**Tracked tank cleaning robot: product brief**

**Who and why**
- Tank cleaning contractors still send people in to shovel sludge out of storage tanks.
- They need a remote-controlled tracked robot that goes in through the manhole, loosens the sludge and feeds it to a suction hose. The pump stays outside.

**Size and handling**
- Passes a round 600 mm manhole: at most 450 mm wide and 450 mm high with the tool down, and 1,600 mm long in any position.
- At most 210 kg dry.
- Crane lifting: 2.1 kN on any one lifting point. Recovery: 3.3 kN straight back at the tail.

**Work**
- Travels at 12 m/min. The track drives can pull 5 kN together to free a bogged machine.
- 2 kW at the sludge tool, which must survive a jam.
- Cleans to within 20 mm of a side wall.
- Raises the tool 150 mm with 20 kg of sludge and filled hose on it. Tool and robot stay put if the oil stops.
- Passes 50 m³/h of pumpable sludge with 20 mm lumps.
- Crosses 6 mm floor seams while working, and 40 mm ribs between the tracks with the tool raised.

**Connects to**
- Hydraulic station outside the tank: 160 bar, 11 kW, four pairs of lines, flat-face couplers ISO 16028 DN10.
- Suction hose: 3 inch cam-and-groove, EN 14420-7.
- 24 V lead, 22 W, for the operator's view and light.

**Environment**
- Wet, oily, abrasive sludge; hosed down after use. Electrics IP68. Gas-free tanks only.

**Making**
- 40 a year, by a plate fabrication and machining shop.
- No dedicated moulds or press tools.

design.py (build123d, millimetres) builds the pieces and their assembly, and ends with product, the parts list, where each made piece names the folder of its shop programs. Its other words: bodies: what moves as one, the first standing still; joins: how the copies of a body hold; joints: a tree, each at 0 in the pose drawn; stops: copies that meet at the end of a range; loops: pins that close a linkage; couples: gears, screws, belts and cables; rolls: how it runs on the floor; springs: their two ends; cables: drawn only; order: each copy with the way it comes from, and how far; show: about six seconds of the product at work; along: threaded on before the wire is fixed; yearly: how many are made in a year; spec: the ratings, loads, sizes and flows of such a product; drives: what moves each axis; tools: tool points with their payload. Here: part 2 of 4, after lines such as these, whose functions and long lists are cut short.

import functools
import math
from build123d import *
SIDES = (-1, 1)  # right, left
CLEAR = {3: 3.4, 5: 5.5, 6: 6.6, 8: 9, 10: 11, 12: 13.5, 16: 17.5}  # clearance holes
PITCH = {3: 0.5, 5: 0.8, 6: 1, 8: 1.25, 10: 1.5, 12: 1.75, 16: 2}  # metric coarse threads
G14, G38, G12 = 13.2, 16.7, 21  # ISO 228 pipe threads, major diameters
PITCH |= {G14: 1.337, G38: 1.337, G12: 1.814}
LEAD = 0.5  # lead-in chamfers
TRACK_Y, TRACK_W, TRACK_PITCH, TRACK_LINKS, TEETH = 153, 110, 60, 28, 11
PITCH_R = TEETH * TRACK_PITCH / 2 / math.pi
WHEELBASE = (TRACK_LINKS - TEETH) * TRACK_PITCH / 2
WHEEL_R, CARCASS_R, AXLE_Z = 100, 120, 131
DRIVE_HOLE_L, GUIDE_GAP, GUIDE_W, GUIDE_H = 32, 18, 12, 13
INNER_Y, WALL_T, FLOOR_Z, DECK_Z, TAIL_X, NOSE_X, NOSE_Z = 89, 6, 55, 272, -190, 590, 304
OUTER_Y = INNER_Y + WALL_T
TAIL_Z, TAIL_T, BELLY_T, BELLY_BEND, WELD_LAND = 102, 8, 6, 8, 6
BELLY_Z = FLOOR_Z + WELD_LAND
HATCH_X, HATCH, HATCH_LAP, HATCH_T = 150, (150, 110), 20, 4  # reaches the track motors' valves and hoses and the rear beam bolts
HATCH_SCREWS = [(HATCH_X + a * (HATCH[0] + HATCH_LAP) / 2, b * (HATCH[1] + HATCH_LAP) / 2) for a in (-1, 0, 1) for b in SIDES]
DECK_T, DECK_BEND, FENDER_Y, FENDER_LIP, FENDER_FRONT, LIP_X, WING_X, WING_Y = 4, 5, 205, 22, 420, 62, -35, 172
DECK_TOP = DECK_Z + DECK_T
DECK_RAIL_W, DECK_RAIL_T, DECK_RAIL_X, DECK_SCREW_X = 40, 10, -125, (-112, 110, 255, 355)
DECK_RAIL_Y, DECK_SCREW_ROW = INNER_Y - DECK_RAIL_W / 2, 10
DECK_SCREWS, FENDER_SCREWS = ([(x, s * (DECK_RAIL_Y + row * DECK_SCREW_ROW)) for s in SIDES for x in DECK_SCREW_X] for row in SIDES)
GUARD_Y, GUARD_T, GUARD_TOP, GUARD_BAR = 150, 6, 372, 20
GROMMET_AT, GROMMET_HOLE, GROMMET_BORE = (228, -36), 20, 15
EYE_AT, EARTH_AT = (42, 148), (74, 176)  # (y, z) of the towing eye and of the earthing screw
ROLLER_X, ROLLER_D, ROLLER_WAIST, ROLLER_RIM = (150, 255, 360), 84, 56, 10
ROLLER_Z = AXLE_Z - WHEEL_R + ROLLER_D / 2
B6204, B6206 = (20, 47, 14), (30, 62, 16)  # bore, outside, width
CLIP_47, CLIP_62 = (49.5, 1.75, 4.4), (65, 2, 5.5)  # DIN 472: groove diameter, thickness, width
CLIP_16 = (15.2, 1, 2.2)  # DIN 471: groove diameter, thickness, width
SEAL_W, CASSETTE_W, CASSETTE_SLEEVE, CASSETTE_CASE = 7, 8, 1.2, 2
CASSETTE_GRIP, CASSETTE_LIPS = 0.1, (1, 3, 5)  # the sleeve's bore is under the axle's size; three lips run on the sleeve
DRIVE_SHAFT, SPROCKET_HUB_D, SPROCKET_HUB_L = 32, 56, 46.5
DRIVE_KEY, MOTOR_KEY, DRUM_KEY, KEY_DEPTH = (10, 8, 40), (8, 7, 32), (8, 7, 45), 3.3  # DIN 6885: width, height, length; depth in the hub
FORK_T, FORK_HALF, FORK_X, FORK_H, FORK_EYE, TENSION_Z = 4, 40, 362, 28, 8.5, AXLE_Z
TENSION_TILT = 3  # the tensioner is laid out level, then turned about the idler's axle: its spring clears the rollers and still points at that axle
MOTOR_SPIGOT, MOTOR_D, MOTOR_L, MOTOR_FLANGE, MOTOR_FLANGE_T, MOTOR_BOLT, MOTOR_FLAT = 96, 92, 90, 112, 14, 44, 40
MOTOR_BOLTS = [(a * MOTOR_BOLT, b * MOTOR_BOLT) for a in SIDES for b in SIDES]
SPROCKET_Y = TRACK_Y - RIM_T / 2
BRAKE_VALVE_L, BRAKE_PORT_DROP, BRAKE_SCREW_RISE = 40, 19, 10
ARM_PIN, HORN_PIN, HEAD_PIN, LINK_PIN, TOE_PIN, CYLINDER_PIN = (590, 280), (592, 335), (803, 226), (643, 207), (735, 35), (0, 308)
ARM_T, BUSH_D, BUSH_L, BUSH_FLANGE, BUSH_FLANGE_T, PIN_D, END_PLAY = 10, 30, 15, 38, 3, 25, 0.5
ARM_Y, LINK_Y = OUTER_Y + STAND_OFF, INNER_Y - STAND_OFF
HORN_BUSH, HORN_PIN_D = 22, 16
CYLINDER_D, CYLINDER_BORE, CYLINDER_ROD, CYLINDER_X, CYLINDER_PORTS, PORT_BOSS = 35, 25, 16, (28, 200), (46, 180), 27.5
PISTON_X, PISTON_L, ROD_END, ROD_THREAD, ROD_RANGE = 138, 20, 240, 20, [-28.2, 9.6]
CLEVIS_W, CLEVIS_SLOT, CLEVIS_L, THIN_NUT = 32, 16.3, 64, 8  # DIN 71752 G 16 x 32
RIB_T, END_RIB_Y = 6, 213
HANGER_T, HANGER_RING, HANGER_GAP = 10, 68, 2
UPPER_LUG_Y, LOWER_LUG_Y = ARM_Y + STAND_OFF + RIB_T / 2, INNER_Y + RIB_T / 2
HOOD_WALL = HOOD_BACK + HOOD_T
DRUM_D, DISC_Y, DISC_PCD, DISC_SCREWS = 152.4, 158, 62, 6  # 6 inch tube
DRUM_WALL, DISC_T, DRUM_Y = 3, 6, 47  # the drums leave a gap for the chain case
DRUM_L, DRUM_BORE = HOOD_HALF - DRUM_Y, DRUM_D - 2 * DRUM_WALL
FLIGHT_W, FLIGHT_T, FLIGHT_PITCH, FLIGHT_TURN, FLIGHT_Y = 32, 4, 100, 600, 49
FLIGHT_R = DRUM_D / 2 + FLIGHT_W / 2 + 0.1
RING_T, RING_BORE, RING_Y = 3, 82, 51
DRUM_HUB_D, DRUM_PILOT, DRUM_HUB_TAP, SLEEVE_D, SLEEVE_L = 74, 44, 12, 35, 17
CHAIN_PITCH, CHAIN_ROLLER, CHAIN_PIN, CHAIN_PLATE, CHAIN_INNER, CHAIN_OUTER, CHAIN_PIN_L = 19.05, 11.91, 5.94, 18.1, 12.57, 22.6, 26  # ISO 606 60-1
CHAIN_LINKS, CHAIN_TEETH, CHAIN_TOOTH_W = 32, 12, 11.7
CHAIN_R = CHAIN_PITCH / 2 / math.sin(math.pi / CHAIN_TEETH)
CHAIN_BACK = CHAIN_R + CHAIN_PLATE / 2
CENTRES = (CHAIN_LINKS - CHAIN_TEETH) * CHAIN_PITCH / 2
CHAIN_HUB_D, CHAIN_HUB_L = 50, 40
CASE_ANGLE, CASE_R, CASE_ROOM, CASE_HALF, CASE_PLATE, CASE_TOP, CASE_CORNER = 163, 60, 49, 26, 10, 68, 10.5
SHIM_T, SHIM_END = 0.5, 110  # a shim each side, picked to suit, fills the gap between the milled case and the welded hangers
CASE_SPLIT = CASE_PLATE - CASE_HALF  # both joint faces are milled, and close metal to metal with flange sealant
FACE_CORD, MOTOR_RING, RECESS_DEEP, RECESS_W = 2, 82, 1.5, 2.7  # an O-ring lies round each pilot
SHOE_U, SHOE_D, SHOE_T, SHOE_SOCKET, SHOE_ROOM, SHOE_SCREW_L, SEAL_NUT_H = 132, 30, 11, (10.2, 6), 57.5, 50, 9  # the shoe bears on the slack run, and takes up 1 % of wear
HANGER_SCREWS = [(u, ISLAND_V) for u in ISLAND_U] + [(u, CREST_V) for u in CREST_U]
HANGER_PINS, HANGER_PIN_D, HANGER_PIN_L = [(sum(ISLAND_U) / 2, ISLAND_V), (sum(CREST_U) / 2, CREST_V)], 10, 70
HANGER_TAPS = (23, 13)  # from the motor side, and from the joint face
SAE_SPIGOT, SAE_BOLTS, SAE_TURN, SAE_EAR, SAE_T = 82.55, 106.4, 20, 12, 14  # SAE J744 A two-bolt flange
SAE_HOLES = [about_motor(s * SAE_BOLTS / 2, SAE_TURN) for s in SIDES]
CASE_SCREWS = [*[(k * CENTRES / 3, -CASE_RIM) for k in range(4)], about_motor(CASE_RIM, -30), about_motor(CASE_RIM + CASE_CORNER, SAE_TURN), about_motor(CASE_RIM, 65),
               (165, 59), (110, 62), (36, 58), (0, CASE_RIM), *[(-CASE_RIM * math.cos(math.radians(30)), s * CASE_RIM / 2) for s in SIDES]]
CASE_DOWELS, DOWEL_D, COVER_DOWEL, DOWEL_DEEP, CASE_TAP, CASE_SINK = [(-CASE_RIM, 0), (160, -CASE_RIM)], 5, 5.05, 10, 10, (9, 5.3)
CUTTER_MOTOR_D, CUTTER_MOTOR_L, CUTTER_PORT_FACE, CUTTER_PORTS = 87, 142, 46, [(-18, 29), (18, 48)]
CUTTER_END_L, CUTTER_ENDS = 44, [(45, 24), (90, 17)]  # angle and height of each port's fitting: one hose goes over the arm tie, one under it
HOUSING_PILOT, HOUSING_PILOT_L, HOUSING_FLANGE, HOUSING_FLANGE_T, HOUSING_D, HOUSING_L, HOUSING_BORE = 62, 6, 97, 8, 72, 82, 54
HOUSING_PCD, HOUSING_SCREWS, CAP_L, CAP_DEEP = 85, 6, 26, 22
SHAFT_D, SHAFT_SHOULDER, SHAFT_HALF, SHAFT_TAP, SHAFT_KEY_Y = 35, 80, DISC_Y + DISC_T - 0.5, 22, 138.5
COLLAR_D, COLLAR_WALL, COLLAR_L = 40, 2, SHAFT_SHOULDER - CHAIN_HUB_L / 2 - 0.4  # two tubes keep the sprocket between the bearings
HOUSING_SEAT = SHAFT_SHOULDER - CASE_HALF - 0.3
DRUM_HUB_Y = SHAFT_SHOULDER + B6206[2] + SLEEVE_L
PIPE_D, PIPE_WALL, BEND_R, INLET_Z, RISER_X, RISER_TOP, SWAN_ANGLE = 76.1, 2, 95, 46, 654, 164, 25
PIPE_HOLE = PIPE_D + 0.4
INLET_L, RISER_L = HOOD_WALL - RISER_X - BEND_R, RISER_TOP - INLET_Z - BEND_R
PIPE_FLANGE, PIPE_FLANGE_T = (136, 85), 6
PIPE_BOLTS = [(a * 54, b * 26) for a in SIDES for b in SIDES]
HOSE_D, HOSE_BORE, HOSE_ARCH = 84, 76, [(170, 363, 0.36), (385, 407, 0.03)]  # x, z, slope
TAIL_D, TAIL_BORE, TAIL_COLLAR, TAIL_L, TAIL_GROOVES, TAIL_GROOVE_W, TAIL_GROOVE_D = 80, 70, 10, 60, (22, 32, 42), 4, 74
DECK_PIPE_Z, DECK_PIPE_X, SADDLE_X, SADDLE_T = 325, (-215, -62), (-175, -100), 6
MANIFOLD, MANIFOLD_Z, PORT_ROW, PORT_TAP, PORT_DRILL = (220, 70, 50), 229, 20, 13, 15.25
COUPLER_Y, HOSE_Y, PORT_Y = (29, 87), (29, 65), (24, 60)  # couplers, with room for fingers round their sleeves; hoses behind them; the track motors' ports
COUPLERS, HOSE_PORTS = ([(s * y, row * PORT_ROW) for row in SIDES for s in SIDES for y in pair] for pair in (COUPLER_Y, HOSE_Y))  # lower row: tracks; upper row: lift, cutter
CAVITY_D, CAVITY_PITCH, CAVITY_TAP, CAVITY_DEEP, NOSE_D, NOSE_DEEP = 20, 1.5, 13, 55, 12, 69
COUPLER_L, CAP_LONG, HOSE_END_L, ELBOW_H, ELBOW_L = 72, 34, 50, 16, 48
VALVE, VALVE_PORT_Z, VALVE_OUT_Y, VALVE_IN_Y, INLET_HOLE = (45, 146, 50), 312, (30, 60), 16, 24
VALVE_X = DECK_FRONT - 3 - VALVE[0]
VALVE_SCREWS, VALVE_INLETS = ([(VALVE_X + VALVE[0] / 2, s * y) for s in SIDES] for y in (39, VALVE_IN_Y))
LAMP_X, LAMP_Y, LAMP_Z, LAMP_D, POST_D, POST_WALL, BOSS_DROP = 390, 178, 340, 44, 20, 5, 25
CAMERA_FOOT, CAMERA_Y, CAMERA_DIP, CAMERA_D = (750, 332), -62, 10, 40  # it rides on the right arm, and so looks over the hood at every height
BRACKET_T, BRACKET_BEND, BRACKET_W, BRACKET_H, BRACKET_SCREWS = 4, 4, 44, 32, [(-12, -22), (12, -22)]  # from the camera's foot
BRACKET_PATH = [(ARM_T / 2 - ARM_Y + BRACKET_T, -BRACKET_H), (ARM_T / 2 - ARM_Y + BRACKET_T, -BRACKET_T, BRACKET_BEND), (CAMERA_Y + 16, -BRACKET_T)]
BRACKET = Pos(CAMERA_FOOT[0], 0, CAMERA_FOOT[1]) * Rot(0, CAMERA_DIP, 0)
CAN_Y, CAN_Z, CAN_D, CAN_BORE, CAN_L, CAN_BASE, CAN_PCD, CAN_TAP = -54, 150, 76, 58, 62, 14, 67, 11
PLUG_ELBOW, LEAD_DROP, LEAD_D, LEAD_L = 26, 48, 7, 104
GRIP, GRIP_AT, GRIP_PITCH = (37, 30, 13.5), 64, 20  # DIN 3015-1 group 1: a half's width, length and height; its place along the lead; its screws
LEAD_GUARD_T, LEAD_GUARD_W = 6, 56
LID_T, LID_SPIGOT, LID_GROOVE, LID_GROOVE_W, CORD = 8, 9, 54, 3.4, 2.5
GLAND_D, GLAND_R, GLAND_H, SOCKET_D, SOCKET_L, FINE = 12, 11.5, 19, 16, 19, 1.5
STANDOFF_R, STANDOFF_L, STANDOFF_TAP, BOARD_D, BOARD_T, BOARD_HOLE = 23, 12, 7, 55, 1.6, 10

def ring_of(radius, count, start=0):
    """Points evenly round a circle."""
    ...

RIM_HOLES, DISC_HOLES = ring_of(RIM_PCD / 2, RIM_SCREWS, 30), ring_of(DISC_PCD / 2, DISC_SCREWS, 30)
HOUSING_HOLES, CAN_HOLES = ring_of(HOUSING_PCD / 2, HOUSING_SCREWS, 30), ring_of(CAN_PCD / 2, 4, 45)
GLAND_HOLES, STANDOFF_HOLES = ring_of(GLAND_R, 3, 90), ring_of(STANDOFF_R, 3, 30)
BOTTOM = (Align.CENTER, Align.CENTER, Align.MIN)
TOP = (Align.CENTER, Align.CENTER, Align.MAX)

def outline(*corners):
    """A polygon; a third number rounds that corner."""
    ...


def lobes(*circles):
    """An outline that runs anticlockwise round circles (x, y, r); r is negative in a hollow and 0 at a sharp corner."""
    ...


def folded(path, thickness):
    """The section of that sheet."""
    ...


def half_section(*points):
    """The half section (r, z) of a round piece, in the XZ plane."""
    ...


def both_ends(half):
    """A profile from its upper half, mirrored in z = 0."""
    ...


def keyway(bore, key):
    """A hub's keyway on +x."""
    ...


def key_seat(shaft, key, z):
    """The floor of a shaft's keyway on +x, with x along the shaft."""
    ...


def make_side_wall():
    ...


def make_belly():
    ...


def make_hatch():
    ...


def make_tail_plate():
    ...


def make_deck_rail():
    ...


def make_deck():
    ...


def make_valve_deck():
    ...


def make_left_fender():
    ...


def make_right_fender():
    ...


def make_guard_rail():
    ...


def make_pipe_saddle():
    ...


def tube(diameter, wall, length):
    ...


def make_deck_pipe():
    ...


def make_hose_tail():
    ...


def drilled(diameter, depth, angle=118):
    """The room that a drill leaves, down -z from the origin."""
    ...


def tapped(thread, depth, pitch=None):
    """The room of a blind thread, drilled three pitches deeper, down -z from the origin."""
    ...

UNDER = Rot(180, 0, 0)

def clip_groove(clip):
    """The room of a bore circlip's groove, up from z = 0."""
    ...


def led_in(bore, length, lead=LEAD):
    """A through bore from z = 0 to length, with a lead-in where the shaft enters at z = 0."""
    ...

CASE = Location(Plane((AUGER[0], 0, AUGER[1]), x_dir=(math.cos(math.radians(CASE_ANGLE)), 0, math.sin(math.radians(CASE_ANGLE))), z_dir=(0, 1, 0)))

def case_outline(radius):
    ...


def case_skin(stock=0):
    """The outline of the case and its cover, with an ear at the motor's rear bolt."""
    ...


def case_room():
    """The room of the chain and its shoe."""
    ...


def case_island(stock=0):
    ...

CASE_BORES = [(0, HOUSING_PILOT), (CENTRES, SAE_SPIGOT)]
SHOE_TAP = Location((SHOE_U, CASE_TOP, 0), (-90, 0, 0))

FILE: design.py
def make_chain_case():
    with BuildPart() as case:
        with BuildSketch(Plane.XY.offset(CASE_SPLIT)):
            add(case_skin())
        extrude(amount=CASE_HALF - CASE_SPLIT)
        with BuildSketch(Plane.XY.offset(CASE_SPLIT)):
            add(case_room())
            add(case_island(), mode=Mode.SUBTRACT)
        extrude(amount=CASE_HALF - CASE_PLATE - CASE_SPLIT, mode=Mode.SUBTRACT)
        for x, bore in CASE_BORES:
            with Locations((x, 0, CASE_HALF)):
                CounterBoreHole(bore / 2, bore / 2 + RECESS_W, RECESS_DEEP)
        with Locations(*HOUSING_HOLES):
            Hole(6 / 2)  # M6
        with Locations(*SAE_HOLES):
            Hole(10 / 2)  # M10
        with Locations(*HANGER_PINS):
            Hole(HANGER_PIN_D / 2)
        with Locations(*HANGER_SCREWS):
            Hole((10 - PITCH[10]) / 2)
            for face, depth in zip((Pos(0, 0, CASE_HALF), Pos(0, 0, CASE_SPLIT) * UNDER), HANGER_TAPS):
                with Locations(face):
                    Cylinder(10 / 2, depth, align=TOP, mode=Mode.SUBTRACT)  # M10
        with Locations(SHOE_TAP):
            Cylinder(10 / 2, CASE_TOP - CASE_ROOM, align=TOP, mode=Mode.SUBTRACT)  # M10
        with Locations(*[Pos(u, v, CASE_SPLIT) * UNDER for u, v in CASE_SCREWS]):
            add(tapped(5, CASE_TAP), mode=Mode.SUBTRACT)
        with Locations(*[Pos(u, v, CASE_SPLIT) * UNDER for u, v in CASE_DOWELS]):
            Cylinder(DOWEL_D / 2, DOWEL_DEEP, align=TOP, mode=Mode.SUBTRACT)
            add(drilled(DOWEL_D - 0.2, DOWEL_DEEP + 2), mode=Mode.SUBTRACT)
    return case.part


def make_case_cover():
    with BuildPart() as cover:
        extrude(case_skin(), amount=CASE_PLATE)
        with Locations((0, 0), (CENTRES, 0)):
            with Locations(UNDER):
                CounterBoreHole(HOUSING_PILOT / 2, HOUSING_PILOT / 2 + RECESS_W, RECESS_DEEP)
            with Locations(*HOUSING_HOLES):
                Hole(6 / 2)  # M6
        with Locations(*[Pos(u, v) * UNDER for u, v in CASE_SCREWS]):  # the heads lie flush, to pass the hanger
            CounterBoreHole(CLEAR[5] / 2, CASE_SINK[0] / 2, CASE_SINK[1])
        with Locations(*CASE_DOWELS):
            Hole(COVER_DOWEL / 2)
        with Locations(*HANGER_SCREWS):
            Hole(CLEAR[10] / 2)
        with Locations(*HANGER_PINS):
            Hole(HANGER_PIN_D / 2)
    return cover.part


def make_hanger_shim():
    with BuildPart() as shim:
        with BuildSketch():
            add(case_skin())
            split(bisect_by=Plane.YZ.offset(SHIM_END), keep=Keep.BOTTOM)
        extrude(amount=SHIM_T)
        Hole(HOUSING_FLANGE / 2 + HANGER_GAP)
        with Locations(*HANGER_SCREWS, *HANGER_PINS):
            Hole(CLEAR[10] / 2)
    return shim.part


SHOE_PROFILE = [(SHOE_D / 2 - 4, 0), (SHOE_D / 2, 1.5), (SHOE_D / 2, SHOE_T - LEAD), (SHOE_D / 2 - LEAD, SHOE_T)]


def make_chain_shoe():
    with BuildPart() as shoe:
        revolve(half_section((0, 0), *SHOE_PROFILE, (0, SHOE_T)), Axis.Z)
        with Locations((0, 0, SHOE_T)):  # the screw's tip sits in here
            Hole(SHOE_SOCKET[0] / 2, SHOE_SOCKET[1])
    return shoe.part


def housing_skin(length):
    pilot = HOUSING_PILOT / 2 - 0.03
    return [(pilot - LEAD, -HOUSING_PILOT_L), (pilot, LEAD - HOUSING_PILOT_L), (pilot, 0), (HOUSING_FLANGE / 2 - LEAD, 0), (HOUSING_FLANGE / 2, LEAD),
            (HOUSING_FLANGE / 2, HOUSING_FLANGE_T - LEAD), (HOUSING_FLANGE / 2 - LEAD, HOUSING_FLANGE_T), (HOUSING_D / 2, HOUSING_FLANGE_T),
            (HOUSING_D / 2, length - 1), (HOUSING_D / 2 - 1, length)]


HOUSING_INSIDE = [(HOUSING_BORE / 2, HOUSING_SEAT), (B6206[1] / 2, HOUSING_SEAT), (B6206[1] / 2, HOUSING_L - 1.5), (B6206[1] / 2 + LEAD, HOUSING_L)]
HOUSING_CLIP_Z = SHAFT_SHOULDER - CASE_HALF + B6206[2] + 0.05


def make_bearing_housing():
    with BuildPart() as housing:
        revolve(half_section(*housing_skin(HOUSING_L), *HOUSING_INSIDE[::-1], (HOUSING_BORE / 2, -HOUSING_PILOT_L)), Axis.Z)
        with Locations((0, 0, HOUSING_CLIP_Z)):
            add(clip_groove(CLIP_62), mode=Mode.SUBTRACT)
        with Locations(*HOUSING_HOLES):
            Hole(CLEAR[6] / 2)
    return housing.part


def make_case_cap():
    with BuildPart() as cap:
        revolve(half_section(*housing_skin(CAP_L), (0, CAP_L), (0, CAP_DEEP), (HOUSING_BORE / 2, CAP_DEEP), (HOUSING_BORE / 2, -HOUSING_PILOT_L)), Axis.Z)
        with Locations(*HOUSING_HOLES):
            Hole(CLEAR[6] / 2)
    return cap.part


SHAFT_PROFILE = [(SHAFT_D / 2, SHAFT_SHOULDER - LEAD), (SHAFT_D / 2 - LEAD, SHAFT_SHOULDER), (B6206[0] / 2, SHAFT_SHOULDER), (B6206[0] / 2, SHAFT_HALF - LEAD), (B6206[0] / 2 - LEAD, SHAFT_HALF)]
SHAFT_KEYS = [(B6206[0], DRUM_KEY, -SHAFT_KEY_Y), (B6206[0], DRUM_KEY, SHAFT_KEY_Y), (SHAFT_D, DRIVE_KEY, 0)]


def make_cutter_shaft():
    with BuildPart() as shaft:
        revolve(half_section(*both_ends([*SHAFT_PROFILE, (0, SHAFT_HALF)])), Axis.Z)
        with Locations(Pos(0, 0, SHAFT_HALF), UNDER * Pos(0, 0, SHAFT_HALF)):
            add(tapped(10, SHAFT_TAP), mode=Mode.SUBTRACT)
        for diameter, size, z in SHAFT_KEYS:
            with BuildSketch(key_seat(diameter, size, z)):
                SlotOverall(size[2], size[0])
            extrude(amount=size[1], mode=Mode.SUBTRACT)
    return shaft.part


def make_sprocket_spacer():
    return tube(COLLAR_D, COLLAR_WALL, COLLAR_L)


DRUM_HUB_FACE = DISC_Y - DRUM_HUB_Y
DRUM_HUB_L = DRUM_HUB_FACE + DISC_T
DRUM_HUB_SKIN = [(DRUM_HUB_D / 2 - LEAD, 0), (DRUM_HUB_D / 2, LEAD), (DRUM_HUB_D / 2, DRUM_HUB_FACE - LEAD), (DRUM_HUB_D / 2 - LEAD, DRUM_HUB_FACE), (DRUM_PILOT / 2, DRUM_HUB_FACE),
                 (DRUM_PILOT / 2, DRUM_HUB_L - LEAD), (DRUM_PILOT / 2 - LEAD, DRUM_HUB_L)]
DRUM_HUB_BORE = B6206[0] + 0.03


def make_drum_hub():
    with BuildPart() as hub:
        revolve(half_section(*DRUM_HUB_SKIN, *led_in(DRUM_HUB_BORE, DRUM_HUB_L)[::-1]), Axis.Z)
        extrude(keyway(B6206[0], DRUM_KEY), amount=DRUM_HUB_L, mode=Mode.SUBTRACT)
        with Locations(*[(x, y, DRUM_HUB_FACE) for x, y in DISC_HOLES]):
            add(tapped(6, DRUM_HUB_TAP), mode=Mode.SUBTRACT)
    return hub.part


def make_drum_tube():
    return tube(DRUM_D, DRUM_WALL, DRUM_L)


def make_drum_disc():
    with BuildPart() as disc:
        Cylinder(DRUM_BORE / 2 - 0.2, DISC_T, align=BOTTOM)
        Hole(DRUM_PILOT / 2 + 0.15)
        with Locations(*DISC_HOLES):
            Hole(CLEAR[6] / 2)
        with Locations((46, 0)):  # drain
            Hole(6)
    return disc.part


def make_drum_ring():
    return tube(DRUM_BORE - 0.4, (DRUM_BORE - 0.4 - RING_BORE) / 2, RING_T)


def flight(left):
    with BuildPart(mode=Mode.PRIVATE) as piece:
        with BuildLine():
            Helix(FLIGHT_PITCH, FLIGHT_PITCH * FLIGHT_TURN / 360, FLIGHT_R, lefthand=left)
        with BuildSketch(Plane.XZ), Locations((FLIGHT_R, 0)):
            Rectangle(FLIGHT_W, FLIGHT_T)
        sweep(is_frenet=True)
    return piece.part


def make_left_hand_flight():
    return flight(True)


def make_right_hand_flight():
    return flight(False)


def make_pipe_flange():
    with BuildPart() as flange:
        with BuildSketch():
            RectangleRounded(*PIPE_FLANGE, 10)
        extrude(amount=PIPE_FLANGE_T)
        Hole(PIPE_HOLE / 2)
        with Locations(*PIPE_BOLTS):
            Hole(CLEAR[8] / 2)
    return flange.part


def make_inlet_pipe():
    return tube(PIPE_D, PIPE_WALL, INLET_L)


def make_riser_pipe():
    return tube(PIPE_D, PIPE_WALL, RISER_L)


# ---------------------------------------------------------------- electrics

POST_L = LAMP_Z - BOSS_DROP - DECK_TOP


def make_lamp_post():
    return tube(POST_D, POST_WALL, POST_L)


def make_camera_bracket():
    with BuildPart() as bracket:
        with BuildSketch(Plane.YZ):
            add(folded(BRACKET_PATH, BRACKET_T))
        extrude(amount=BRACKET_W / 2, both=True)
        fillet(bracket.edges().filter_by(Axis.Z).group_by(Axis.Y)[-1], 10)
        with Locations((0, CAMERA_Y, 0)):
            Hole(CLEAR[8] / 2)
        with Locations(*[Location((x, BRACKET_PATH[0][0], z), (90, 0, 0)) for x, z in BRACKET_SCREWS]):
            Hole(CLEAR[6] / 2)
    return bracket.part


LEAD_LINE = Location(Plane((TAIL_X - CAN_L - LID_T - PLUG_ELBOW, 0, CAN_Z), x_dir=(0, -1, 0), z_dir=Vector(-1, 0, 0).rotate(Axis.Y, -LEAD_DROP)))  # z runs along the lead
GRIP_SEAT = LEAD_LINE * Pos(0, -GRIP[2], GRIP_AT) * Rot(-90, 0, 0)
GRIP_HOLES = [(s * GRIP_PITCH / 2, 0) for s in SIDES]


def lead_guard_path():
    """The guard's upper face: from the tail plate under the can, and down past the can to beyond the clamp."""
    end, level = (GRIP_SEAT * Pos(0, -GRIP[1] / 2 - 1)).position, CAN_Z - CAN_D / 2 - 2
    return [(TAIL_X, level), (end.X + (level - end.Z) / math.tan(math.radians(LEAD_DROP)), level, LEAD_GUARD_T), (end.X, end.Z)]


def make_lead_guard():
    with BuildPart() as guard:
        with BuildSketch(Plane.XZ):
            add(folded(lead_guard_path(), LEAD_GUARD_T))
        extrude(amount=LEAD_GUARD_W / 2, both=True)
        with Locations(*[GRIP_SEAT * Pos(x, y) for x, y in GRIP_HOLES]):
            Hole(6 / 2, LEAD_GUARD_T)  # M6
    return guard.part


CAN_SKIN = [(CAN_D / 2 - LEAD, 0), (CAN_D / 2, LEAD), (CAN_D / 2, CAN_L - LEAD), (CAN_D / 2 - LEAD, CAN_L)]
CAN_INSIDE = [(CAN_BORE / 2, CAN_BASE), (CAN_BORE / 2, CAN_L - 2), (CAN_BORE / 2 + 0.7, CAN_L)]


def make_junction_can():
    with BuildPart() as can:
        revolve(half_section((0, 0), *CAN_SKIN, *CAN_INSIDE[::-1], (0, CAN_BASE)), Axis.Z)
        with Locations(*GLAND_HOLES):
            Hole(GLAND_D / 2)  # M12 x 1.5
        with Locations(*[(x, y, CAN_L) for x, y in CAN_HOLES], *[Pos(x, y) * UNDER for x, y in CAN_HOLES]):
            add(tapped(5, CAN_TAP), mode=Mode.SUBTRACT)
        with Locations(*[(x, y, CAN_BASE) for x, y in STANDOFF_HOLES]):
            add(tapped(3, STANDOFF_TAP), mode=Mode.SUBTRACT)
    return can.part


LID_SKIN = [(CAN_BORE / 2 - 0.05 - LEAD, -LID_SPIGOT), (CAN_BORE / 2 - 0.05, LEAD - LID_SPIGOT), (CAN_BORE / 2 - 0.05, 0), (CAN_D / 2, 0), (CAN_D / 2, LID_T - 1), (CAN_D / 2 - 1, LID_T)]
LID_GROOVE_Z = -6.5


def make_can_lid():
    with BuildPart() as lid:
        revolve(half_section((0, -LID_SPIGOT), *LID_SKIN, (0, LID_T)), Axis.Z)
        with Locations((0, 0, LID_GROOVE_Z)):
            add(tube(CAN_BORE, (CAN_BORE - LID_GROOVE) / 2, LID_GROOVE_W), mode=Mode.SUBTRACT)
        Hole(SOCKET_D / 2)  # M16 x 1.5
        with Locations(*CAN_HOLES):
            Hole(CLEAR[5] / 2)
    return lid.part


def make_junction_board():
    with BuildPart() as board:
        Cylinder(BOARD_D / 2, BOARD_T, align=BOTTOM)
        Hole(BOARD_HOLE / 2)
        with Locations(*STANDOFF_HOLES):
            Hole(3.2 / 2)
    return board.part


# ---------------------------------------------------------------- bought units

def on_track(s):
    """The place s along the track's pitch line from the top of the sprocket, with y pointing outward."""
    wrap = math.pi * PITCH_R
    front, s = divmod(s, wrap + WHEELBASE)
    end = Pos(WHEELBASE, 0) * Rot(0, 0, 180) if front % 2 else Pos()
    return end * Rot(0, 0, math.degrees(min(s, wrap) / PITCH_R)) * Pos(-max(s - wrap, 0), PITCH_R)


def make_track():
    inside, outside, crown = WHEEL_R - PITCH_R, CARCASS_R - PITCH_R, AXLE_Z - PITCH_R
    holes = [on_track(k * TRACK_PITCH) for k in range(TRACK_LINKS)]
    bars = [on_track((k + 0.5) * TRACK_PITCH) for k in range(TRACK_LINKS)]
    cleat = outline((-14, outside - 2), (14, outside - 2), (9, crown), (-9, crown))
    guide = outline((-13, inside + 2), (-7, inside - GUIDE_H), (7, inside - GUIDE_H), (13, inside + 2))
    with BuildPart() as track:
        with BuildSketch():
            with Locations((WHEELBASE / 2, 0)):
                SlotCenterToCenter(WHEELBASE, 2 * CARCASS_R)
                SlotCenterToCenter(WHEELBASE, 2 * WHEEL_R, mode=Mode.SUBTRACT)
        extrude(amount=TRACK_W / 2, both=True)
        with Locations(*holes):
            Box(DRIVE_HOLE_L, 40, GUIDE_GAP, mode=Mode.SUBTRACT)
        for side in SIDES:  # staggered cleats outside, paired guide lugs inside
            with BuildSketch(Plane.XY.offset(side * (TRACK_W / 2 - 2))):
                with Locations(*bars[side > 0::2]):
                    add(cleat)
            extrude(amount=-side * (TRACK_W - 4))
            with BuildSketch(Plane.XY.offset(side * (TRACK_W / 2 - 2))):
                with Locations(*holes[side > 0::2]):
                    add(cleat)
            extrude(amount=-side * 28)
            with BuildSketch(Plane.XY.offset(side * GUIDE_GAP / 2)):
                with Locations(*bars):
                    add(guide)
            extrude(amount=side * GUIDE_W)
    return track.part


MOTOR_TAPS = [Location((MOTOR_FLAT, s * BRAKE_SCREW_RISE, y - OUTER_Y), (0, 90, 0)) for s in SIDES for y in PORT_Y]
MOTOR_SHAFT_END = SPROCKET_Y - OUTER_Y + SPROCKET_HUB_L - 0.5


def make_track_motor():
    nose = SPROCKET_Y - OUTER_Y - 2.5
    with BuildPart() as motor:
        revolve(half_section((0, -MOTOR_L), (MOTOR_D / 2 - 3, -MOTOR_L), (MOTOR_D / 2, 3 - MOTOR_L), (MOTOR_D / 2, -8), (MOTOR_SPIGOT / 2, -7), (MOTOR_SPIGOT / 2, 0),
                             (40, 0), (38, nose - 14), (32, nose - 12), (32, nose), (20.1, nose), (20.1, 0), (0, 0)), Axis.Z)
        with BuildSketch():
            RectangleRounded(MOTOR_FLANGE, MOTOR_FLANGE, 12)
            Circle(20.1, mode=Mode.SUBTRACT)
            with Locations(*MOTOR_BOLTS):
                Circle(CLEAR[10] / 2, mode=Mode.SUBTRACT)
        extrude(amount=MOTOR_FLANGE_T)
        with Locations((MOTOR_FLAT + 10, 0, -12)):  # port face
            Box(20, MOTOR_D, MOTOR_L, align=TOP, mode=Mode.SUBTRACT)
        with Locations(*MOTOR_TAPS):
            Hole(8 / 2, 14)
    return motor.part


def make_track_motor_shaft():
    shoulder, end = SPROCKET_Y - OUTER_Y, MOTOR_SHAFT_END
    with BuildPart() as shaft:
        revolve(half_section((0, 0.1), (20, 0.1), (20, shoulder), (DRIVE_SHAFT / 2 - 0.01, shoulder), (DRIVE_SHAFT / 2 - 0.01, end - 1), (DRIVE_SHAFT / 2 - 1, end), (0, end)), Axis.Z)
        with BuildSketch(key_seat(DRIVE_SHAFT, DRIVE_KEY, shoulder + SPROCKET_HUB_L / 2)):
            SlotOverall(DRIVE_KEY[2], DRIVE_KEY[0])
        extrude(amount=DRIVE_KEY[1], mode=Mode.SUBTRACT)
        with Locations((0, 0, end)):
            Hole(10 / 2, 24)
    return shaft.part


BRAKE_HALF = (PORT_Y[1] - PORT_Y[0]) / 2
BRAKE_TAPS = [Pos(s * BRAKE_HALF, -BRAKE_PORT_DROP, BRAKE_VALVE_L) for s in SIDES]


def make_counterbalance_valve():
    with BuildPart() as valve:
        with Locations((0, -3)):
            Box(2 * BRAKE_HALF + 28, 58, BRAKE_VALVE_L, align=BOTTOM)
        with Locations(*BRAKE_TAPS):
            Hole(G38 / 2, PORT_TAP)
        with Locations(*[(s * BRAKE_HALF, BRAKE_SCREW_RISE) for s in SIDES]):
            Hole(CLEAR[8] / 2)
        with BuildSketch(Plane.XZ.offset(-26)):  # cartridge heads
            with Locations(*[(s * BRAKE_HALF, BRAKE_VALVE_L / 2 + 6) for s in SIDES]):
                RegularPolygon(11, 6)
        extrude(amount=-14)
    return valve.part


CUTTER_TAPS = [Location((x, CUTTER_PORT_FACE, z), (-90, 0, 0)) for x, z in CUTTER_PORTS]


def make_cutter_motor():
    with BuildPart() as motor:
        with BuildSketch():
            add(lobes((-SAE_BOLTS / 2, 0, SAE_EAR), (0, 0, CUTTER_PORT_FACE), (SAE_BOLTS / 2, 0, SAE_EAR), (0, 0, CUTTER_PORT_FACE)))
            with Locations(*[(s * SAE_BOLTS / 2, 0) for s in SIDES]):
                Circle(CLEAR[10] / 2, mode=Mode.SUBTRACT)
        extrude(amount=SAE_T)
        Cylinder(SAE_SPIGOT / 2 - 0.02, 6, align=TOP)
        Cylinder(CUTTER_MOTOR_D / 2, CUTTER_MOTOR_L, align=BOTTOM)
        chamfer(motor.faces().sort_by(Axis.Z)[-1].edges(), 3)
        with Locations((0, 0, SAE_T)):
            Box(66, CUTTER_PORT_FACE, 50, align=(Align.CENTER, Align.MIN, Align.MIN))
        with BuildSketch(Plane.XY.offset(CUTTER_MOTOR_L)):  # tie bolts
            with PolarLocations(32, 7):
                RegularPolygon(7, 6)
        extrude(amount=5)
        with Locations(*CUTTER_TAPS):
            Hole(G12 / 2, 15)
        with Locations((0, 0, 40)):
            Hole(15.1, 50)
    return motor.part


MOTOR_HUB_Z = CHAIN_TOOTH_W / 2 - CHAIN_HUB_L  # outer end of the motor sprocket's hub, from the chain's plane
CUTTER_SHAFT_END = MOTOR_HUB_Z - CASE_HALF + 0.5


def make_cutter_motor_shaft():
    shoulder, end = CHAIN_TOOTH_W / 2 - CASE_HALF, CUTTER_SHAFT_END
    with BuildPart() as shaft:
        revolve(half_section((0, 39.9), (15, 39.9), (15, shoulder), (12.49, shoulder), (12.49, end + 1), (11.5, end), (0, end)), Axis.Z)
        with BuildSketch(key_seat(25, MOTOR_KEY, shoulder - CHAIN_HUB_L / 2 + 0.5)):
            SlotOverall(MOTOR_KEY[2], MOTOR_KEY[0])
        extrude(amount=MOTOR_KEY[1], mode=Mode.SUBTRACT)
        with Locations(Pos(0, 0, end) * UNDER):
            Hole(8 / 2, 20)
    return shaft.part


def chain_wheel(bore, key, hub_from):
    seat, tip = CHAIN_ROLLER / 2 + 0.05, CHAIN_R + 4.7
    with BuildPart(mode=Mode.PRIVATE) as wheel:
        with BuildSketch():
            Circle(tip)
            with PolarLocations(CHAIN_R, CHAIN_TEETH, 90):
                add(lobes((0, 0, seat), (8.4, -9.8, 0), (8.4, 9.8, 0)), mode=Mode.SUBTRACT)
        extrude(amount=CHAIN_TOOTH_W / 2, both=True)
        with Locations((0, 0, hub_from)):
            Cylinder(CHAIN_HUB_D / 2, CHAIN_HUB_L, align=BOTTOM)
        Hole(bore / 2)
        extrude(keyway(bore, key), amount=CHAIN_HUB_L, both=True, mode=Mode.SUBTRACT)
    return wheel.part


def make_motor_sprocket():
    return chain_wheel(25, MOTOR_KEY, MOTOR_HUB_Z)


def make_shaft_sprocket():
    return chain_wheel(SHAFT_D, DRIVE_KEY, -CHAIN_HUB_L / 2)

def make_chain():
    pins = []
    for k in range(CHAIN_LINKS):
        far, s = divmod(k, CHAIN_LINKS // 2)
        end = Pos(CENTRES, 0) * Rot(0, 0, 180) if far else Pos()
        pins.append((end * Rot(0, 0, min(s, CHAIN_TEETH / 2) * 360 / CHAIN_TEETH) * Pos(-max(s - CHAIN_TEETH / 2, 0) * CHAIN_PITCH, CHAIN_R)).position)
    with BuildPart() as chain:
        with BuildSketch(Plane.XY.offset(CHAIN_INNER / 2), Plane.XY.offset(-CHAIN_OUTER / 2)):
            add(case_outline(CHAIN_BACK))
            add(case_outline(CHAIN_BACK - CHAIN_PLATE), mode=Mode.SUBTRACT)
        extrude(amount=(CHAIN_OUTER - CHAIN_INNER) / 2)
        with Locations(*pins):
            Cylinder(CHAIN_ROLLER / 2, CHAIN_INNER)
            Cylinder(CHAIN_PIN / 2, CHAIN_PIN_L)
    return chain.part


CYLINDER_TAPS = [Location((x, PORT_BOSS, 0), (-90, 0, 0)) for x in CYLINDER_PORTS]


def make_cylinder_barrel():
    start, end = CYLINDER_X
    with BuildPart() as barrel:
        with BuildSketch(Plane.YZ.offset(start)):
            Circle(CYLINDER_D / 2)
        extrude(amount=end - start)
        chamfer(barrel.edges().filter_by(GeomType.CIRCLE), 2)
        with BuildSketch(Plane.XZ):
            add(lobes((0, 0, 22), (start, -14, 0), (start, 14, 0)))
            Circle(BUSH_D / 2, mode=Mode.SUBTRACT)
        extrude(amount=ARM_T / 2, both=True)
        with Locations(*CYLINDER_TAPS):
            Cylinder(10.5, 16, align=TOP)
            Hole(G14 / 2, 12)
        with BuildSketch(Plane.YZ.offset(PISTON_X + ROD_RANGE[0])):  # the stroke's ends are the lift's stops
            Circle(CYLINDER_BORE / 2)
        extrude(amount=PISTON_L + ROD_RANGE[1] - ROD_RANGE[0], mode=Mode.SUBTRACT)
        with BuildSketch(Plane.YZ.offset(PISTON_X)):
            Circle(CYLINDER_ROD / 2 + 0.05)
        extrude(amount=end - PISTON_X, mode=Mode.SUBTRACT)
    return barrel.part


def make_cylinder_rod():
    with BuildPart() as rod:
        for diameter, start, end in ((CYLINDER_BORE - 0.1, PISTON_X, PISTON_X + PISTON_L), (CYLINDER_ROD, PISTON_X, ROD_END), (12, ROD_END, ROD_END + ROD_THREAD)):
            with BuildSketch(Plane.YZ.offset(start)):
                Circle(diameter / 2)
            extrude(amount=end - start)
    return rod.part


def make_clevis():
    with BuildPart() as clevis:
        with BuildSketch(Plane.XZ):
            add(outline((-44, -16), (19, -16, 14), (19, 16, 14), (-44, 16)))
            Circle(HORN_PIN_D / 2, mode=Mode.SUBTRACT)
        extrude(amount=CLEVIS_W / 2, both=True)
        Box(CLEVIS_L, CLEVIS_SLOT, CLEVIS_W, mode=Mode.SUBTRACT)
        with Locations(Location((-CLEVIS_L, 0, 0), (0, -90, 0))):
            Cylinder(13, 20, align=TOP)
            Hole(16 / 2, CLEVIS_L / 2)
    return clevis.part


def make_clevis_pin():
    groove = -CLEVIS_W - 0.3
    r = HORN_PIN_D / 2 - 0.02
    with BuildPart() as pin:
        revolve(half_section((0, 3), (9.5, 3), (10.5, 2), (10.5, 0), (r, 0), (r, groove), (CLIP_16[0] / 2, groove), (CLIP_16[0] / 2, groove - 1.1), (r, groove - 1.1),
                             (r, groove - 3), (r - 1, groove - 4), (0, groove - 4)), Axis.Z)
    return pin.part


def bush(bore, outside, length, flange):
    with BuildPart(mode=Mode.PRIVATE) as piece:
        Cylinder(flange / 2, BUSH_FLANGE_T, align=BOTTOM)
        Cylinder(outside / 2, length - BUSH_FLANGE_T, align=TOP)
        chamfer(piece.faces().sort_by(Axis.Z)[0].edges(), LEAD)
        Hole(bore / 2)
    return piece.part


def bearing_inner(size):
    ring = 0.16 * (size[1] - size[0])
    return tube(size[0] + 2 * ring, ring, size[2])


def bearing_outer(size):
    return tube(size[1], 0.34 * (size[1] - size[0]) - 0.3, size[2])


CASSETTE_LAND, CASSETTE_RIM = B6204[0] / 2 + CASSETTE_SLEEVE, B6204[1] / 2 - CASSETTE_CASE


def make_cassette_case():
    """The part of a cassette seal that turns with the wheel; grease lies between its lips."""
    big, root, back = B6204[1] / 2, CASSETTE_LAND + 2, CASSETTE_W - 1.5
    lips = [point for z in CASSETTE_LIPS[::-1] for point in ((root, z + 0.8), (CASSETTE_LAND, z + 0.8), (CASSETTE_LAND, z + 0.4), (root, z - 0.6))]
    with BuildPart() as case:
        revolve(half_section((root, 0), (big - LEAD, 0), (big, 0.7), (big, CASSETTE_W), (CASSETTE_RIM, CASSETTE_W), (CASSETTE_RIM, back), (root, back), *lips), Axis.Z)
    return case.part


def make_cassette_sleeve():
    """The part that stands with the axle: the lips' own running face, and a flange that shields them."""
    r = (B6204[0] - CASSETTE_GRIP) / 2
    with BuildPart() as sleeve:
        revolve(half_section((r + LEAD, 0), (CASSETTE_LAND, 0), (CASSETTE_LAND, CASSETTE_W - 1), (CASSETTE_RIM - 0.4, CASSETTE_W - 1), (CASSETTE_RIM - 0.4, CASSETTE_W),
                             (r, CASSETTE_W), (r, LEAD)), Axis.Z)
    return sleeve.part


def seal(shaft, outside):
    r, big = shaft / 2, outside / 2
    with BuildPart(mode=Mode.PRIVATE) as piece:
        revolve(half_section((big - LEAD, 0), (big, 0.7), (big, SEAL_W - 0.7), (big - LEAD, SEAL_W), (big - 2, SEAL_W), (big - 2, 2), (r + 2.1, 2), (r + 2.5, 6), (r + 1.6, 6.6),
                             (r, 5), (r + 1.4, 1.4), (r, 0.7), (r, 0.3), (r + 1.5, 0)), Axis.Z)
    return piece.part


def circlip(clip, inside):
    groove, thickness, width = clip
    lugs = groove / 2 + (-0.8 if inside else 0.8) * width
    with BuildPart(mode=Mode.PRIVATE) as piece:
        with BuildSketch():
            Circle(groove / 2 + (0 if inside else width))
            Circle(groove / 2 - (width if inside else 0), mode=Mode.SUBTRACT)
            with Locations(*[(s * 1.3 * width, -math.sqrt(lugs ** 2 - (1.3 * width) ** 2)) for s in SIDES]):
                Circle(0.55 * width)
                Circle(0.27 * width, mode=Mode.SUBTRACT)
            Rectangle(1.4 * width, groove, align=(Align.CENTER, Align.MAX), mode=Mode.SUBTRACT)
        extrude(amount=thickness)
    return piece.part


def key(size):
    with BuildPart(mode=Mode.PRIVATE) as piece:
        with BuildSketch():
            SlotOverall(size[2], size[0])
        extrude(amount=size[1])
    return piece.part


def weld_bend(angle):
    with BuildPart(mode=Mode.PRIVATE) as piece:
        with BuildSketch(Plane.XZ):
            with Locations((BEND_R, 0)):
                Circle(PIPE_D / 2)
                Circle(PIPE_D / 2 - PIPE_WALL, mode=Mode.SUBTRACT)
        revolve(axis=Axis.Z, revolution_arc=angle)
    return piece.part


def make_camlock():
    bore = PIPE_D / 2 - PIPE_WALL
    with BuildPart() as adapter:  # EN 14420-7, 3 inch
        revolve(half_section((bore, 0), (PIPE_D / 2, 0), (PIPE_D / 2, 12), (48, 16), (48, 24), (45.75, 26), (45.75, 68), (44, 70), (bore, 70)), Axis.Z)
        with Locations((0, 0, 48)):
            Torus(51, 10, mode=Mode.SUBTRACT)
    return adapter.part


def make_hose_cuff():
    return tube(HOSE_D, (HOSE_D - HOSE_BORE) / 2, TAIL_L - TAIL_COLLAR)


def make_hose_clamp():
    with BuildPart() as clamp:
        add(tube(HOSE_D + 2, 1, 22))
        with Locations(*[(s * 13, HOSE_D / 2 + 4, 0) for s in SIDES]):
            Cylinder(5.5, 22, align=BOTTOM)
        with Locations(Location((3, HOSE_D / 2 + 5, 11), (0, 90, 0))):
            Cylinder(3, 48)
    return clamp.part


def hexagon(flats, z, height):
    return Solid.extrude((Plane.XY.offset(z) * outline(*ring_of(flats / math.sqrt(3), 6))).face(), (0, 0, height))


def hose_end(stud, flats, ferrule):
    with BuildPart(mode=Mode.PRIVATE) as end:
        Cylinder(stud / 2, 11, align=TOP)
        add([hexagon(flats, 0, 10), hexagon(ferrule, 13, 12)])
        Cylinder(ferrule / 2 - 3, 28, align=BOTTOM)
        with Locations((0, 0, 27)):
            Cylinder(ferrule / 2, HOSE_END_L - 27, align=BOTTOM)
        Hole(ferrule / 2 - 6)
    return end.part


def make_hose_elbow():
    with BuildPart() as elbow:
        Cylinder(G14 / 2, 11, align=TOP)
        add(hexagon(19, 0, 6))
        Cylinder(8, ELBOW_H + 8, align=BOTTOM)
        with Locations(Location((0, 0, ELBOW_H), (0, 90, 0))):
            Cylinder(6, 26, align=BOTTOM)
            add(hexagon(17, 12, 11))
            with Locations((0, 0, 25)):
                Cylinder(8.5, ELBOW_L - 25, align=BOTTOM)
            Cylinder(2.5, ELBOW_L, align=BOTTOM, mode=Mode.SUBTRACT)
        with Locations((0, 0, ELBOW_H + 3)):  # the stud's bore ends in the knee
            Cylinder(2.5, ELBOW_H + 14, align=TOP, mode=Mode.SUBTRACT)
    return elbow.part


def cutter_end(angle, height):
    """An angled fitting whose nut swivels on its stud."""
    with BuildPart(mode=Mode.PRIVATE) as end:
        Cylinder(G12 / 2, 11, align=TOP)
        add(hexagon(27, 0, 6))
        Cylinder(8, height, align=BOTTOM)
        with Locations(Location((0, 0, height), (0, angle, 0))):
            Sphere(10)
            Cylinder(7.5, 21, align=BOTTOM)
            with Locations((0, 0, 20)):
                Cylinder(10.5, CUTTER_END_L - 20, align=BOTTOM)
            Cylinder(4.5, CUTTER_END_L, align=BOTTOM, mode=Mode.SUBTRACT)
        with Locations((0, 0, height + 4)):  # the stud's bore ends in the knee
            Cylinder(5, height + 15, align=TOP, mode=Mode.SUBTRACT)
    return end.part


def make_coupler():
    with BuildPart() as coupler:  # ISO 16028 DN10 nipple
        revolve(half_section((4.5, -11), (G38 / 2, -11), (G38 / 2, 0), (11.5, 0), (11.5, 44), (9.9, 46), (9.9, COUPLER_L - 1), (9, COUPLER_L), (0, COUPLER_L), (0, 44), (4.5, 44)), Axis.Z)
        add(hexagon(24, 0, 22) - Solid.make_cylinder(4.5, 22))
    return coupler.part


def make_dust_cap():
    with BuildPart() as cap:
        revolve(half_section((9.6, 0), (14.5, 0), (14.5, 5), (13, 5), (13, CAP_LONG, 4), (0, CAP_LONG), (0, 24), (9.6, 24)), Axis.Z)
    return cap.part


def make_relief_cartridge():
    with BuildPart() as cartridge:
        Cylinder(CAVITY_D / 2, 11, align=TOP)
        Cylinder(NOSE_D / 2 - 0.02, NOSE_DEEP - 2, align=TOP)
        add([hexagon(24, 0, 12), hexagon(14, 12, 6)])
        Cylinder(6, 30, align=BOTTOM)
    return cartridge.part


VALVE_TAPS = [Location((0, s * y, VALVE_PORT_Z - DECK_TOP), (0, -90, 0)) for s in SIDES for y in VALVE_OUT_Y]
VALVE_FEET, VALVE_FEEDS = ([Pos(x - VALVE_X, y) * UNDER for x, y in places] for places in (VALVE_SCREWS, VALVE_INLETS))


def make_holding_valve():
    with BuildPart() as valve:
        Box(*VALVE, align=(Align.MIN, Align.CENTER, Align.MIN))
        chamfer(valve.edges().filter_by(Axis.X).group_by(Axis.Z)[-1], 2)
        with Locations(*VALVE_TAPS):
            Hole(G38 / 2, PORT_TAP)
        with Locations(*VALVE_FEEDS):
            Hole(G14 / 2, 12)
        with Locations(*VALVE_FEET):
            Hole(8 / 2, 15)
        with Locations(*[Location((VALVE[0], s * 52, VALVE[2] / 2), (0, 90, 0)) for s in SIDES]):  # heads of the counterbalance and relief cartridges
            add([hexagon(22, 0, 12), hexagon(13, 12, 12)])
    return valve.part


LAMP_TAIL, LAMP_FRONT = -22, 58


def sealed_body(diameter):
    """Body of a lamp or of the camera along x, with its gland behind and an M8 foot below the origin."""
    r = diameter / 2
    with BuildPart(mode=Mode.PRIVATE) as body:
        revolve(outline((LAMP_TAIL, 2.5), (LAMP_TAIL, 6), (-12, 7), (-12, r - 5), (-7, r - 1), (44, r - 1), (44, r + 1), (LAMP_FRONT, r + 1), (LAMP_FRONT, r - 4),
                        (LAMP_FRONT - 6, r - 4), (LAMP_FRONT - 6, 0), (-14, 0), (-14, 2.5)), Axis.X)
        with Locations(Pos(0, 0, -BOSS_DROP) * UNDER):
            Cylinder(10, 12, align=TOP)
            Hole(8 / 2, 15)
    return body.part


def pane(diameter):
    with BuildPart(mode=Mode.PRIVATE) as glass:
        with BuildSketch(Plane.YZ.offset(LAMP_FRONT - 6)):
            Circle(diameter / 2 - 4)
        extrude(amount=4)
    return glass.part


def make_gland():
    with BuildPart() as gland:
        Cylinder(GLAND_D / 2, 6, align=TOP)
        add([hexagon(14, 0, 4.6), hexagon(14, 5.6, 7)])
        Cylinder(6.5, GLAND_H, align=BOTTOM)
        fillet(gland.faces().sort_by(Axis.Z)[-1].edges(), 3)
        Hole(2.5)
    return gland.part


def make_socket():
    with BuildPart() as socket:  # IEC 61076-2-101 M12 A
        revolve(half_section((0, -SOCKET_L), (3.2, -SOCKET_L), (3.2, -15), (SOCKET_D / 2, -15), (SOCKET_D / 2, 0), (10, 0), (10, 4), (6, 4), (6, -5), (0, -5)), Axis.Z)
    return socket.part


def make_umbilical_plug():
    with BuildPart() as plug:
        revolve(half_section((0, -4), (6, -4), (6, 4), (9, 4), (9, 16), (8, 16), (8, 34, 5), (0, 34)), Axis.Z)
        with Locations(Location((0, 0, PLUG_ELBOW), (-LEAD_DROP, 0, 0))):
            Cone(7, 4, 34, align=BOTTOM)
            Cylinder(LEAD_D / 2, LEAD_L, align=BOTTOM)
    return plug.part


def make_lead_clamp():
    with BuildPart() as half:
        Box(*GRIP, align=BOTTOM)
        fillet(half.edges().filter_by(Axis.Z), 4)
        with Locations(*GRIP_HOLES):
            Hole(CLEAR[6] / 2)
        with Locations(Location((0, 0, GRIP[2]), (90, 0, 0))):
            Hole(LEAD_D / 2)
    return half.part


def make_standoff():
    with BuildPart() as standoff:
        add(hexagon(5.5, 0, STANDOFF_L))
        Cylinder(1.5, 6, align=TOP)
        with Locations((0, 0, STANDOFF_L)):
            Hole(1.5, 7)
    return standoff.part


def make_towing_eye():
    with BuildPart() as eye:  # DIN 580 M12
        revolve(half_section((0, -20.5), (5, -20.5), (6, -19.5), (6, 0), (15, 0), (15, 4.5), (3.4, 10), (0, 10)), Axis.Z)
        with Locations(Location((0, 0, 26), (0, 90, 0))):
            Torus(21, 6)
    return eye.part


def make_grommet():
    with BuildPart() as grommet:
        r, bore = GROMMET_HOLE / 2, GROMMET_BORE / 2
        revolve(half_section((bore, -2), (r + 0.5, -2), (r + 1.2, -0.5), (r + 1.2, 0), (r, 0), (r, DECK_T), (r + 2.5, DECK_T), (r + 2.5, DECK_T + 2), (bore, DECK_T + 2)), Axis.Z)
    return grommet.part


def o_ring(bore, cord):
    with BuildPart(mode=Mode.PRIVATE) as ring:
        Torus((bore + cord) / 2, cord / 2)
    return ring.part


# ---------------------------------------------------------------- fasteners

FLATS = {8: 13, 10: 16, 12: 18, 16: 24}
KEY_SIZE = {5: 4, 6: 5, 8: 6, 10: 8, 12: 10}


@functools.cache
def screw(name):
    """A screw by its standard name, with its origin under the head."""
    kind, size = name.split()
    d, length = (float(v) for v in size.lstrip("M").split("x"))
    with BuildPart(mode=Mode.PRIVATE) as piece:
        Cylinder(d / 2, length, align=TOP)
        chamfer(piece.faces().sort_by(Axis.Z)[0].edges(), min(0.6, 0.12 * d))
        if kind == "ISO4017":
            add(hexagon(FLATS[d], 0, {8: 5.3, 10: 6.4, 12: 7.5, 16: 10}[d]))
        elif kind == "ISO4762":
            Cylinder({5: 8.5, 6: 10, 8: 13, 10: 16, 12: 18}[d] / 2, d, align=BOTTOM)
            chamfer(piece.faces().sort_by(Axis.Z)[-1].edges(), 0.1 * d)
            add(hexagon(KEY_SIZE[d], 0.45 * d, d), mode=Mode.SUBTRACT)
        elif kind == "ISO7380":
            r = {5: 9.5, 6: 10.5, 8: 14, 10: 17.5}[d] / 2
            revolve(half_section((0, 0), (r, 0), (r, 0.15 * d), (0.7 * r, 0.55 * d, 0.5 * d), (0, 0.55 * d)), Axis.Z)
            add(hexagon(0.62 * d, 0.22 * d, d), mode=Mode.SUBTRACT)
        else:  # pan heads
            revolve(half_section((0, 0), (0.93 * d, 0), (0.93 * d, 0.78 * d, 0.4 * d), (0, 0.78 * d)), Axis.Z)
    return piece.part


def nut(d, height, locking=False):
    with BuildPart(mode=Mode.PRIVATE) as piece:
        add(hexagon(FLATS[d], 0, height))
        if locking:
            Cylinder(0.47 * FLATS[d], height + 0.3 * d, align=BOTTOM)
        Hole(d / 2)
    return piece.part


def washer(bore, outside, thickness):
    return tube(outside, (outside - bore) / 2, thickness)


def make_dowel():
    with BuildPart() as dowel:
        Cylinder(DOWEL_D / 2, 18, align=BOTTOM)
        chamfer(dowel.edges().filter_by(GeomType.CIRCLE), LEAD)
    return dowel.part


def make_spring_pin():
    with BuildPart() as pin:  # ISO 8752, as fitted
        add(tube(HANGER_PIN_D, 2, HANGER_PIN_L))
        chamfer(pin.edges().filter_by(GeomType.CIRCLE).group_by(SortBy.RADIUS)[-1], 1)
        Box(HANGER_PIN_D, 1, HANGER_PIN_L, align=(Align.MIN, Align.CENTER, Align.MIN), mode=Mode.SUBTRACT)
    return pin.part


SCREWS = {  # thread lock also seals the threads that go through the chain case's walls
    "Track motor screw, thread lock": "ISO4762 M10x30", "Rim screw, thread lock": "ISO4762 M8x25", "End screw, thread lock": "ISO7380 M10x25",
    "Beam bolt, thread lock": "ISO4017 M12x25", "Roller screw, thread lock": "ISO4017 M8x20", "Idler screw, thread lock": "ISO7380 M8x30",
    "Tension screw": "ISO4017 M16x230", "Strip screw": "TAPPING 4.8x16", "Cover screw, thread lock": "ISO7380 M8x20",
    "Lug screw, thread lock": "ISO7380 M8x25", "Hatch screw": "ISO7380 M6x10", "Valve screw": "ISO4762 M8x50", "Manifold screw": "ISO4762 M8x60",
    "Deck screw": "ISO7380 M8x16", "Foot screw": "ISO7380 M8x16", "Lamp screw": "ISO7380 M8x55", "Bracket screw": "ISO7380 M6x12",
    "Clamp screw": "ISO4762 M6x35", "Earth screw": "ISO4017 M8x12",
    "Can screw": "ISO4762 M5x16", "Board screw": "ISO7045 M3x6", "Case screw": "ISO4762 M5x12", "Hanger screw, thread lock": "ISO4017 M10x30",
    "Shoe screw": f"ISO4017 M10x{SHOE_SCREW_L}",
    "Housing screw, thread lock": "ISO4762 M6x16", "Cutter motor screw, thread lock": "ISO4762 M10x25", "Sprocket screw, thread lock": "ISO7380 M8x16",
    "Drum screw, thread lock": "ISO4762 M6x16", "Flange screw": "ISO7380 M8x20", "Pivot screw, thread lock": "ISO4017 M10x25"}


# ---------------------------------------------------------------- places

def across(x, y, z, way):
    """A place whose z points along way * y."""
    return Location((x, y, z), (-90 * way, 0, 0))


def along(x, y, z, way=1):
    """A place whose z points along way * x, and whose x is the product's y."""
    return Location(Plane((x, y, z), x_dir=(0, 1, 0), z_dir=(way, 0, 0)))


def upright(y, thickness):
    """The place of a plate that is drawn in the product's x and z, centred on y."""
    return across(0, y + thickness / 2, 0, -1)


def pointing(start, end, y):
    """A place at start whose x points to end; both are (x, z)."""
    return Pos(start[0], y, start[1]) * Rot(0, -math.degrees(math.atan2(end[1] - start[1], end[0] - start[0])), 0)


def pin(at, y, way):
    return across(at[0], y, at[1], way)


def up(z):
    return Pos(0, 0, z)


ENDS = (Pos(), UNDER)
WHEELS = [across(x, s * TRACK_Y, z, s) for s in SIDES for x, z in [*[(x, ROLLER_Z) for x in ROLLER_X], (WHEELBASE, AXLE_Z)]]
ROLLERS, IDLERS = WHEELS[:3] + WHEELS[4:7], WHEELS[3::4]
WHEEL_ENDS = [wheel * end for wheel in WHEELS for end in ENDS]
MOTORS = [across(0, s * OUTER_Y, AXLE_Z, s) for s in SIDES]
SPROCKETS = [across(0, s * SPROCKET_Y, AXLE_Z, s) for s in SIDES]
TILTED = Pos(WHEELBASE, 0, AXLE_Z) * Rot(0, TENSION_TILT, 0) * Pos(-WHEELBASE, 0, -AXLE_Z)
TENSION = [TILTED * along(0, s * TRACK_Y, TENSION_Z) for s in SIDES]
BRAKES = [along(MOTOR_FLAT, s * sum(PORT_Y) / 2, AXLE_Z) for s in SIDES]
BLOCK = along(TAIL_X - MANIFOLD[2], 0, MANIFOLD_Z)
CAN = along(TAIL_X, CAN_Y, CAN_Z, -1)
GRIP_PLACE = Pos(0, CAN_Y) * GRIP_SEAT
CYLINDERS = [pointing(CYLINDER_PIN, HORN_PIN, s * ARM_Y) * Rot(90 + 90 * s, 0, 0) for s in SIDES]
STUDS = [place for s in SIDES for place in (  # z points from the shoulder to the screw
    pin(ARM_PIN, s * OUTER_Y, -s), pin(HEAD_PIN, s * (UPPER_LUG_Y - RIB_T / 2), s), pin(LINK_PIN, s * INNER_Y, s), pin(TOE_PIN, s * INNER_Y, s), pin(CYLINDER_PIN, s * OUTER_Y, -s))]
AUGER_ENDS = [CASE * UNDER, CASE]  # z points outward, x toward the cutter motor
CUTTER_MOTOR = CASE * Pos(CENTRES, 0, CASE_HALF) * Rot(0, 0, SAE_TURN)
CASE_CAP = CASE * Pos(CENTRES, 0) * UNDER * up(CASE_HALF)
CASE_FACES = [end * up(CASE_HALF) for end in AUGER_ENDS] + [CASE_CAP]
SHOE = CASE * SHOE_TAP * up(CHAIN_BACK - CASE_TOP)
INLET = along(HOOD_WALL, 0, INLET_Z, -1)
SWAN = across(RISER_X - BEND_R, 0, RISER_TOP, -1)
TAILS = [along(DECK_PIPE_X[1], 0, DECK_PIPE_Z), SWAN * Rot(0, 0, SWAN_ANGLE) * Pos(BEND_R, 0) * Rot(-90, 0, 90)]
CLAMP_TURNS = (0, 180)  # each clamp's bolt lies uppermost
LAMPS = [Pos(LAMP_X, s * LAMP_Y, LAMP_Z) for s in SIDES]
CAMERA = BRACKET * Pos(0, CAMERA_Y, BOSS_DROP)
BLOCK_PORTS = [BLOCK * Pos(x, y, MANIFOLD[2]) for x, y in HOSE_PORTS]
BRAKE_PORTS = [along(MOTOR_FLAT + BRAKE_VALVE_L, s * y, AXLE_Z - BRAKE_PORT_DROP) for s in SIDES for y in PORT_Y]
LIFT_PORTS = [Pos(VALVE_X, 0, DECK_TOP) * tap for tap in VALVE_TAPS]
MOTOR_PORTS = [CUTTER_MOTOR * tap for tap in CUTTER_TAPS]
ELBOWS = [place * tap for place in CYLINDERS for tap in CYLINDER_TAPS] + [Pos(VALVE_X, 0, DECK_TOP) * feed * Rot(0, 0, 180) for feed in VALVE_FEEDS]
GLANDS = [CAN * Pos(x, y) * UNDER for x, y in GLAND_HOLES]


def copies(piece, places):
    return [place * piece for place in places]


def screws(name, places):
    return copies(screw(SCREWS[name]), places)


def at_holes(place, holes, z=0, turn=Pos()):
    return [place * Pos(x, y, z) * turn for x, y in holes]


if __name__ == "__main__":
    assembly = Compound(children=[
        *copies(make_side_wall(), [upright(s * (INNER_Y + WALL_T / 2), WALL_T) for s in SIDES]),  # Side wall
        Pos() * make_belly(),  # Belly-1
        up(BELLY_Z - HATCH_T) * make_hatch(),  # Hatch-1
        *screws("Hatch screw", at_holes(Pos(), HATCH_SCREWS, BELLY_Z - HATCH_T, UNDER)),  # Hatch screw
        along(TAIL_X, 0, 0) * make_tail_plate(),  # Tail plate-1
        *copies(make_deck_rail(), [Pos(0, s * DECK_RAIL_Y, DECK_Z - DECK_RAIL_T / 2) for s in SIDES]),  # Deck rail
        up(DECK_Z) * make_deck(),  # Deck-1
        up(DECK_Z) * make_valve_deck(),  # Valve deck-1
        up(DECK_Z) * make_right_fender(),  # Right fender-1
        up(DECK_Z) * make_left_fender(),  # Left fender-1
        *screws("Deck screw", at_holes(Pos(), DECK_SCREWS + FENDER_SCREWS, DECK_TOP)),  # Deck screw
        *copies(make_guard_rail(), [upright(s * GUARD_Y, GUARD_T) for s in SIDES]),  # Guard rail
        *copies(make_pipe_saddle(), [along(x, 0, DECK_PIPE_Z) for x in SADDLE_X]),  # Pipe saddle
        along(DECK_PIPE_X[0], 0, DECK_PIPE_Z) * make_deck_pipe(),  # Deck pipe-1
        along(DECK_PIPE_X[0], 0, DECK_PIPE_Z, -1) * make_camlock(),  # Suction coupling-1
        *copies(make_hose_tail(), TAILS),  # Hose tail
        *copies(make_hose_cuff(), [tail * up(TAIL_COLLAR) for tail in TAILS]),  # Suction hose cuff
        *copies(make_hose_clamp(), [tail * up(TAIL_GROOVES[0]) * Rot(0, 0, turn) for tail, turn in zip(TAILS, CLAMP_TURNS)]),  # Hose clamp
        along(TAIL_X, *EYE_AT, -1) * make_towing_eye(),  # Towing eye-1
        along(TAIL_X + TAIL_T, *EYE_AT) * nut(12, 10.8),  # Eye nut, thread lock-1
        along(TAIL_X, *EARTH_AT, -1) * washer(8.4, 16, 1.6),  # Earth washer-1
        along(TAIL_X - 1.6, *EARTH_AT, -1) * screw(SCREWS["Earth screw"]),  # Earth screw-1

        *copies(make_track(), [across(0, s * TRACK_Y, AXLE_Z, -1) for s in SIDES]),  # Track
        *copies(make_track_motor(), MOTORS),  # Track motor
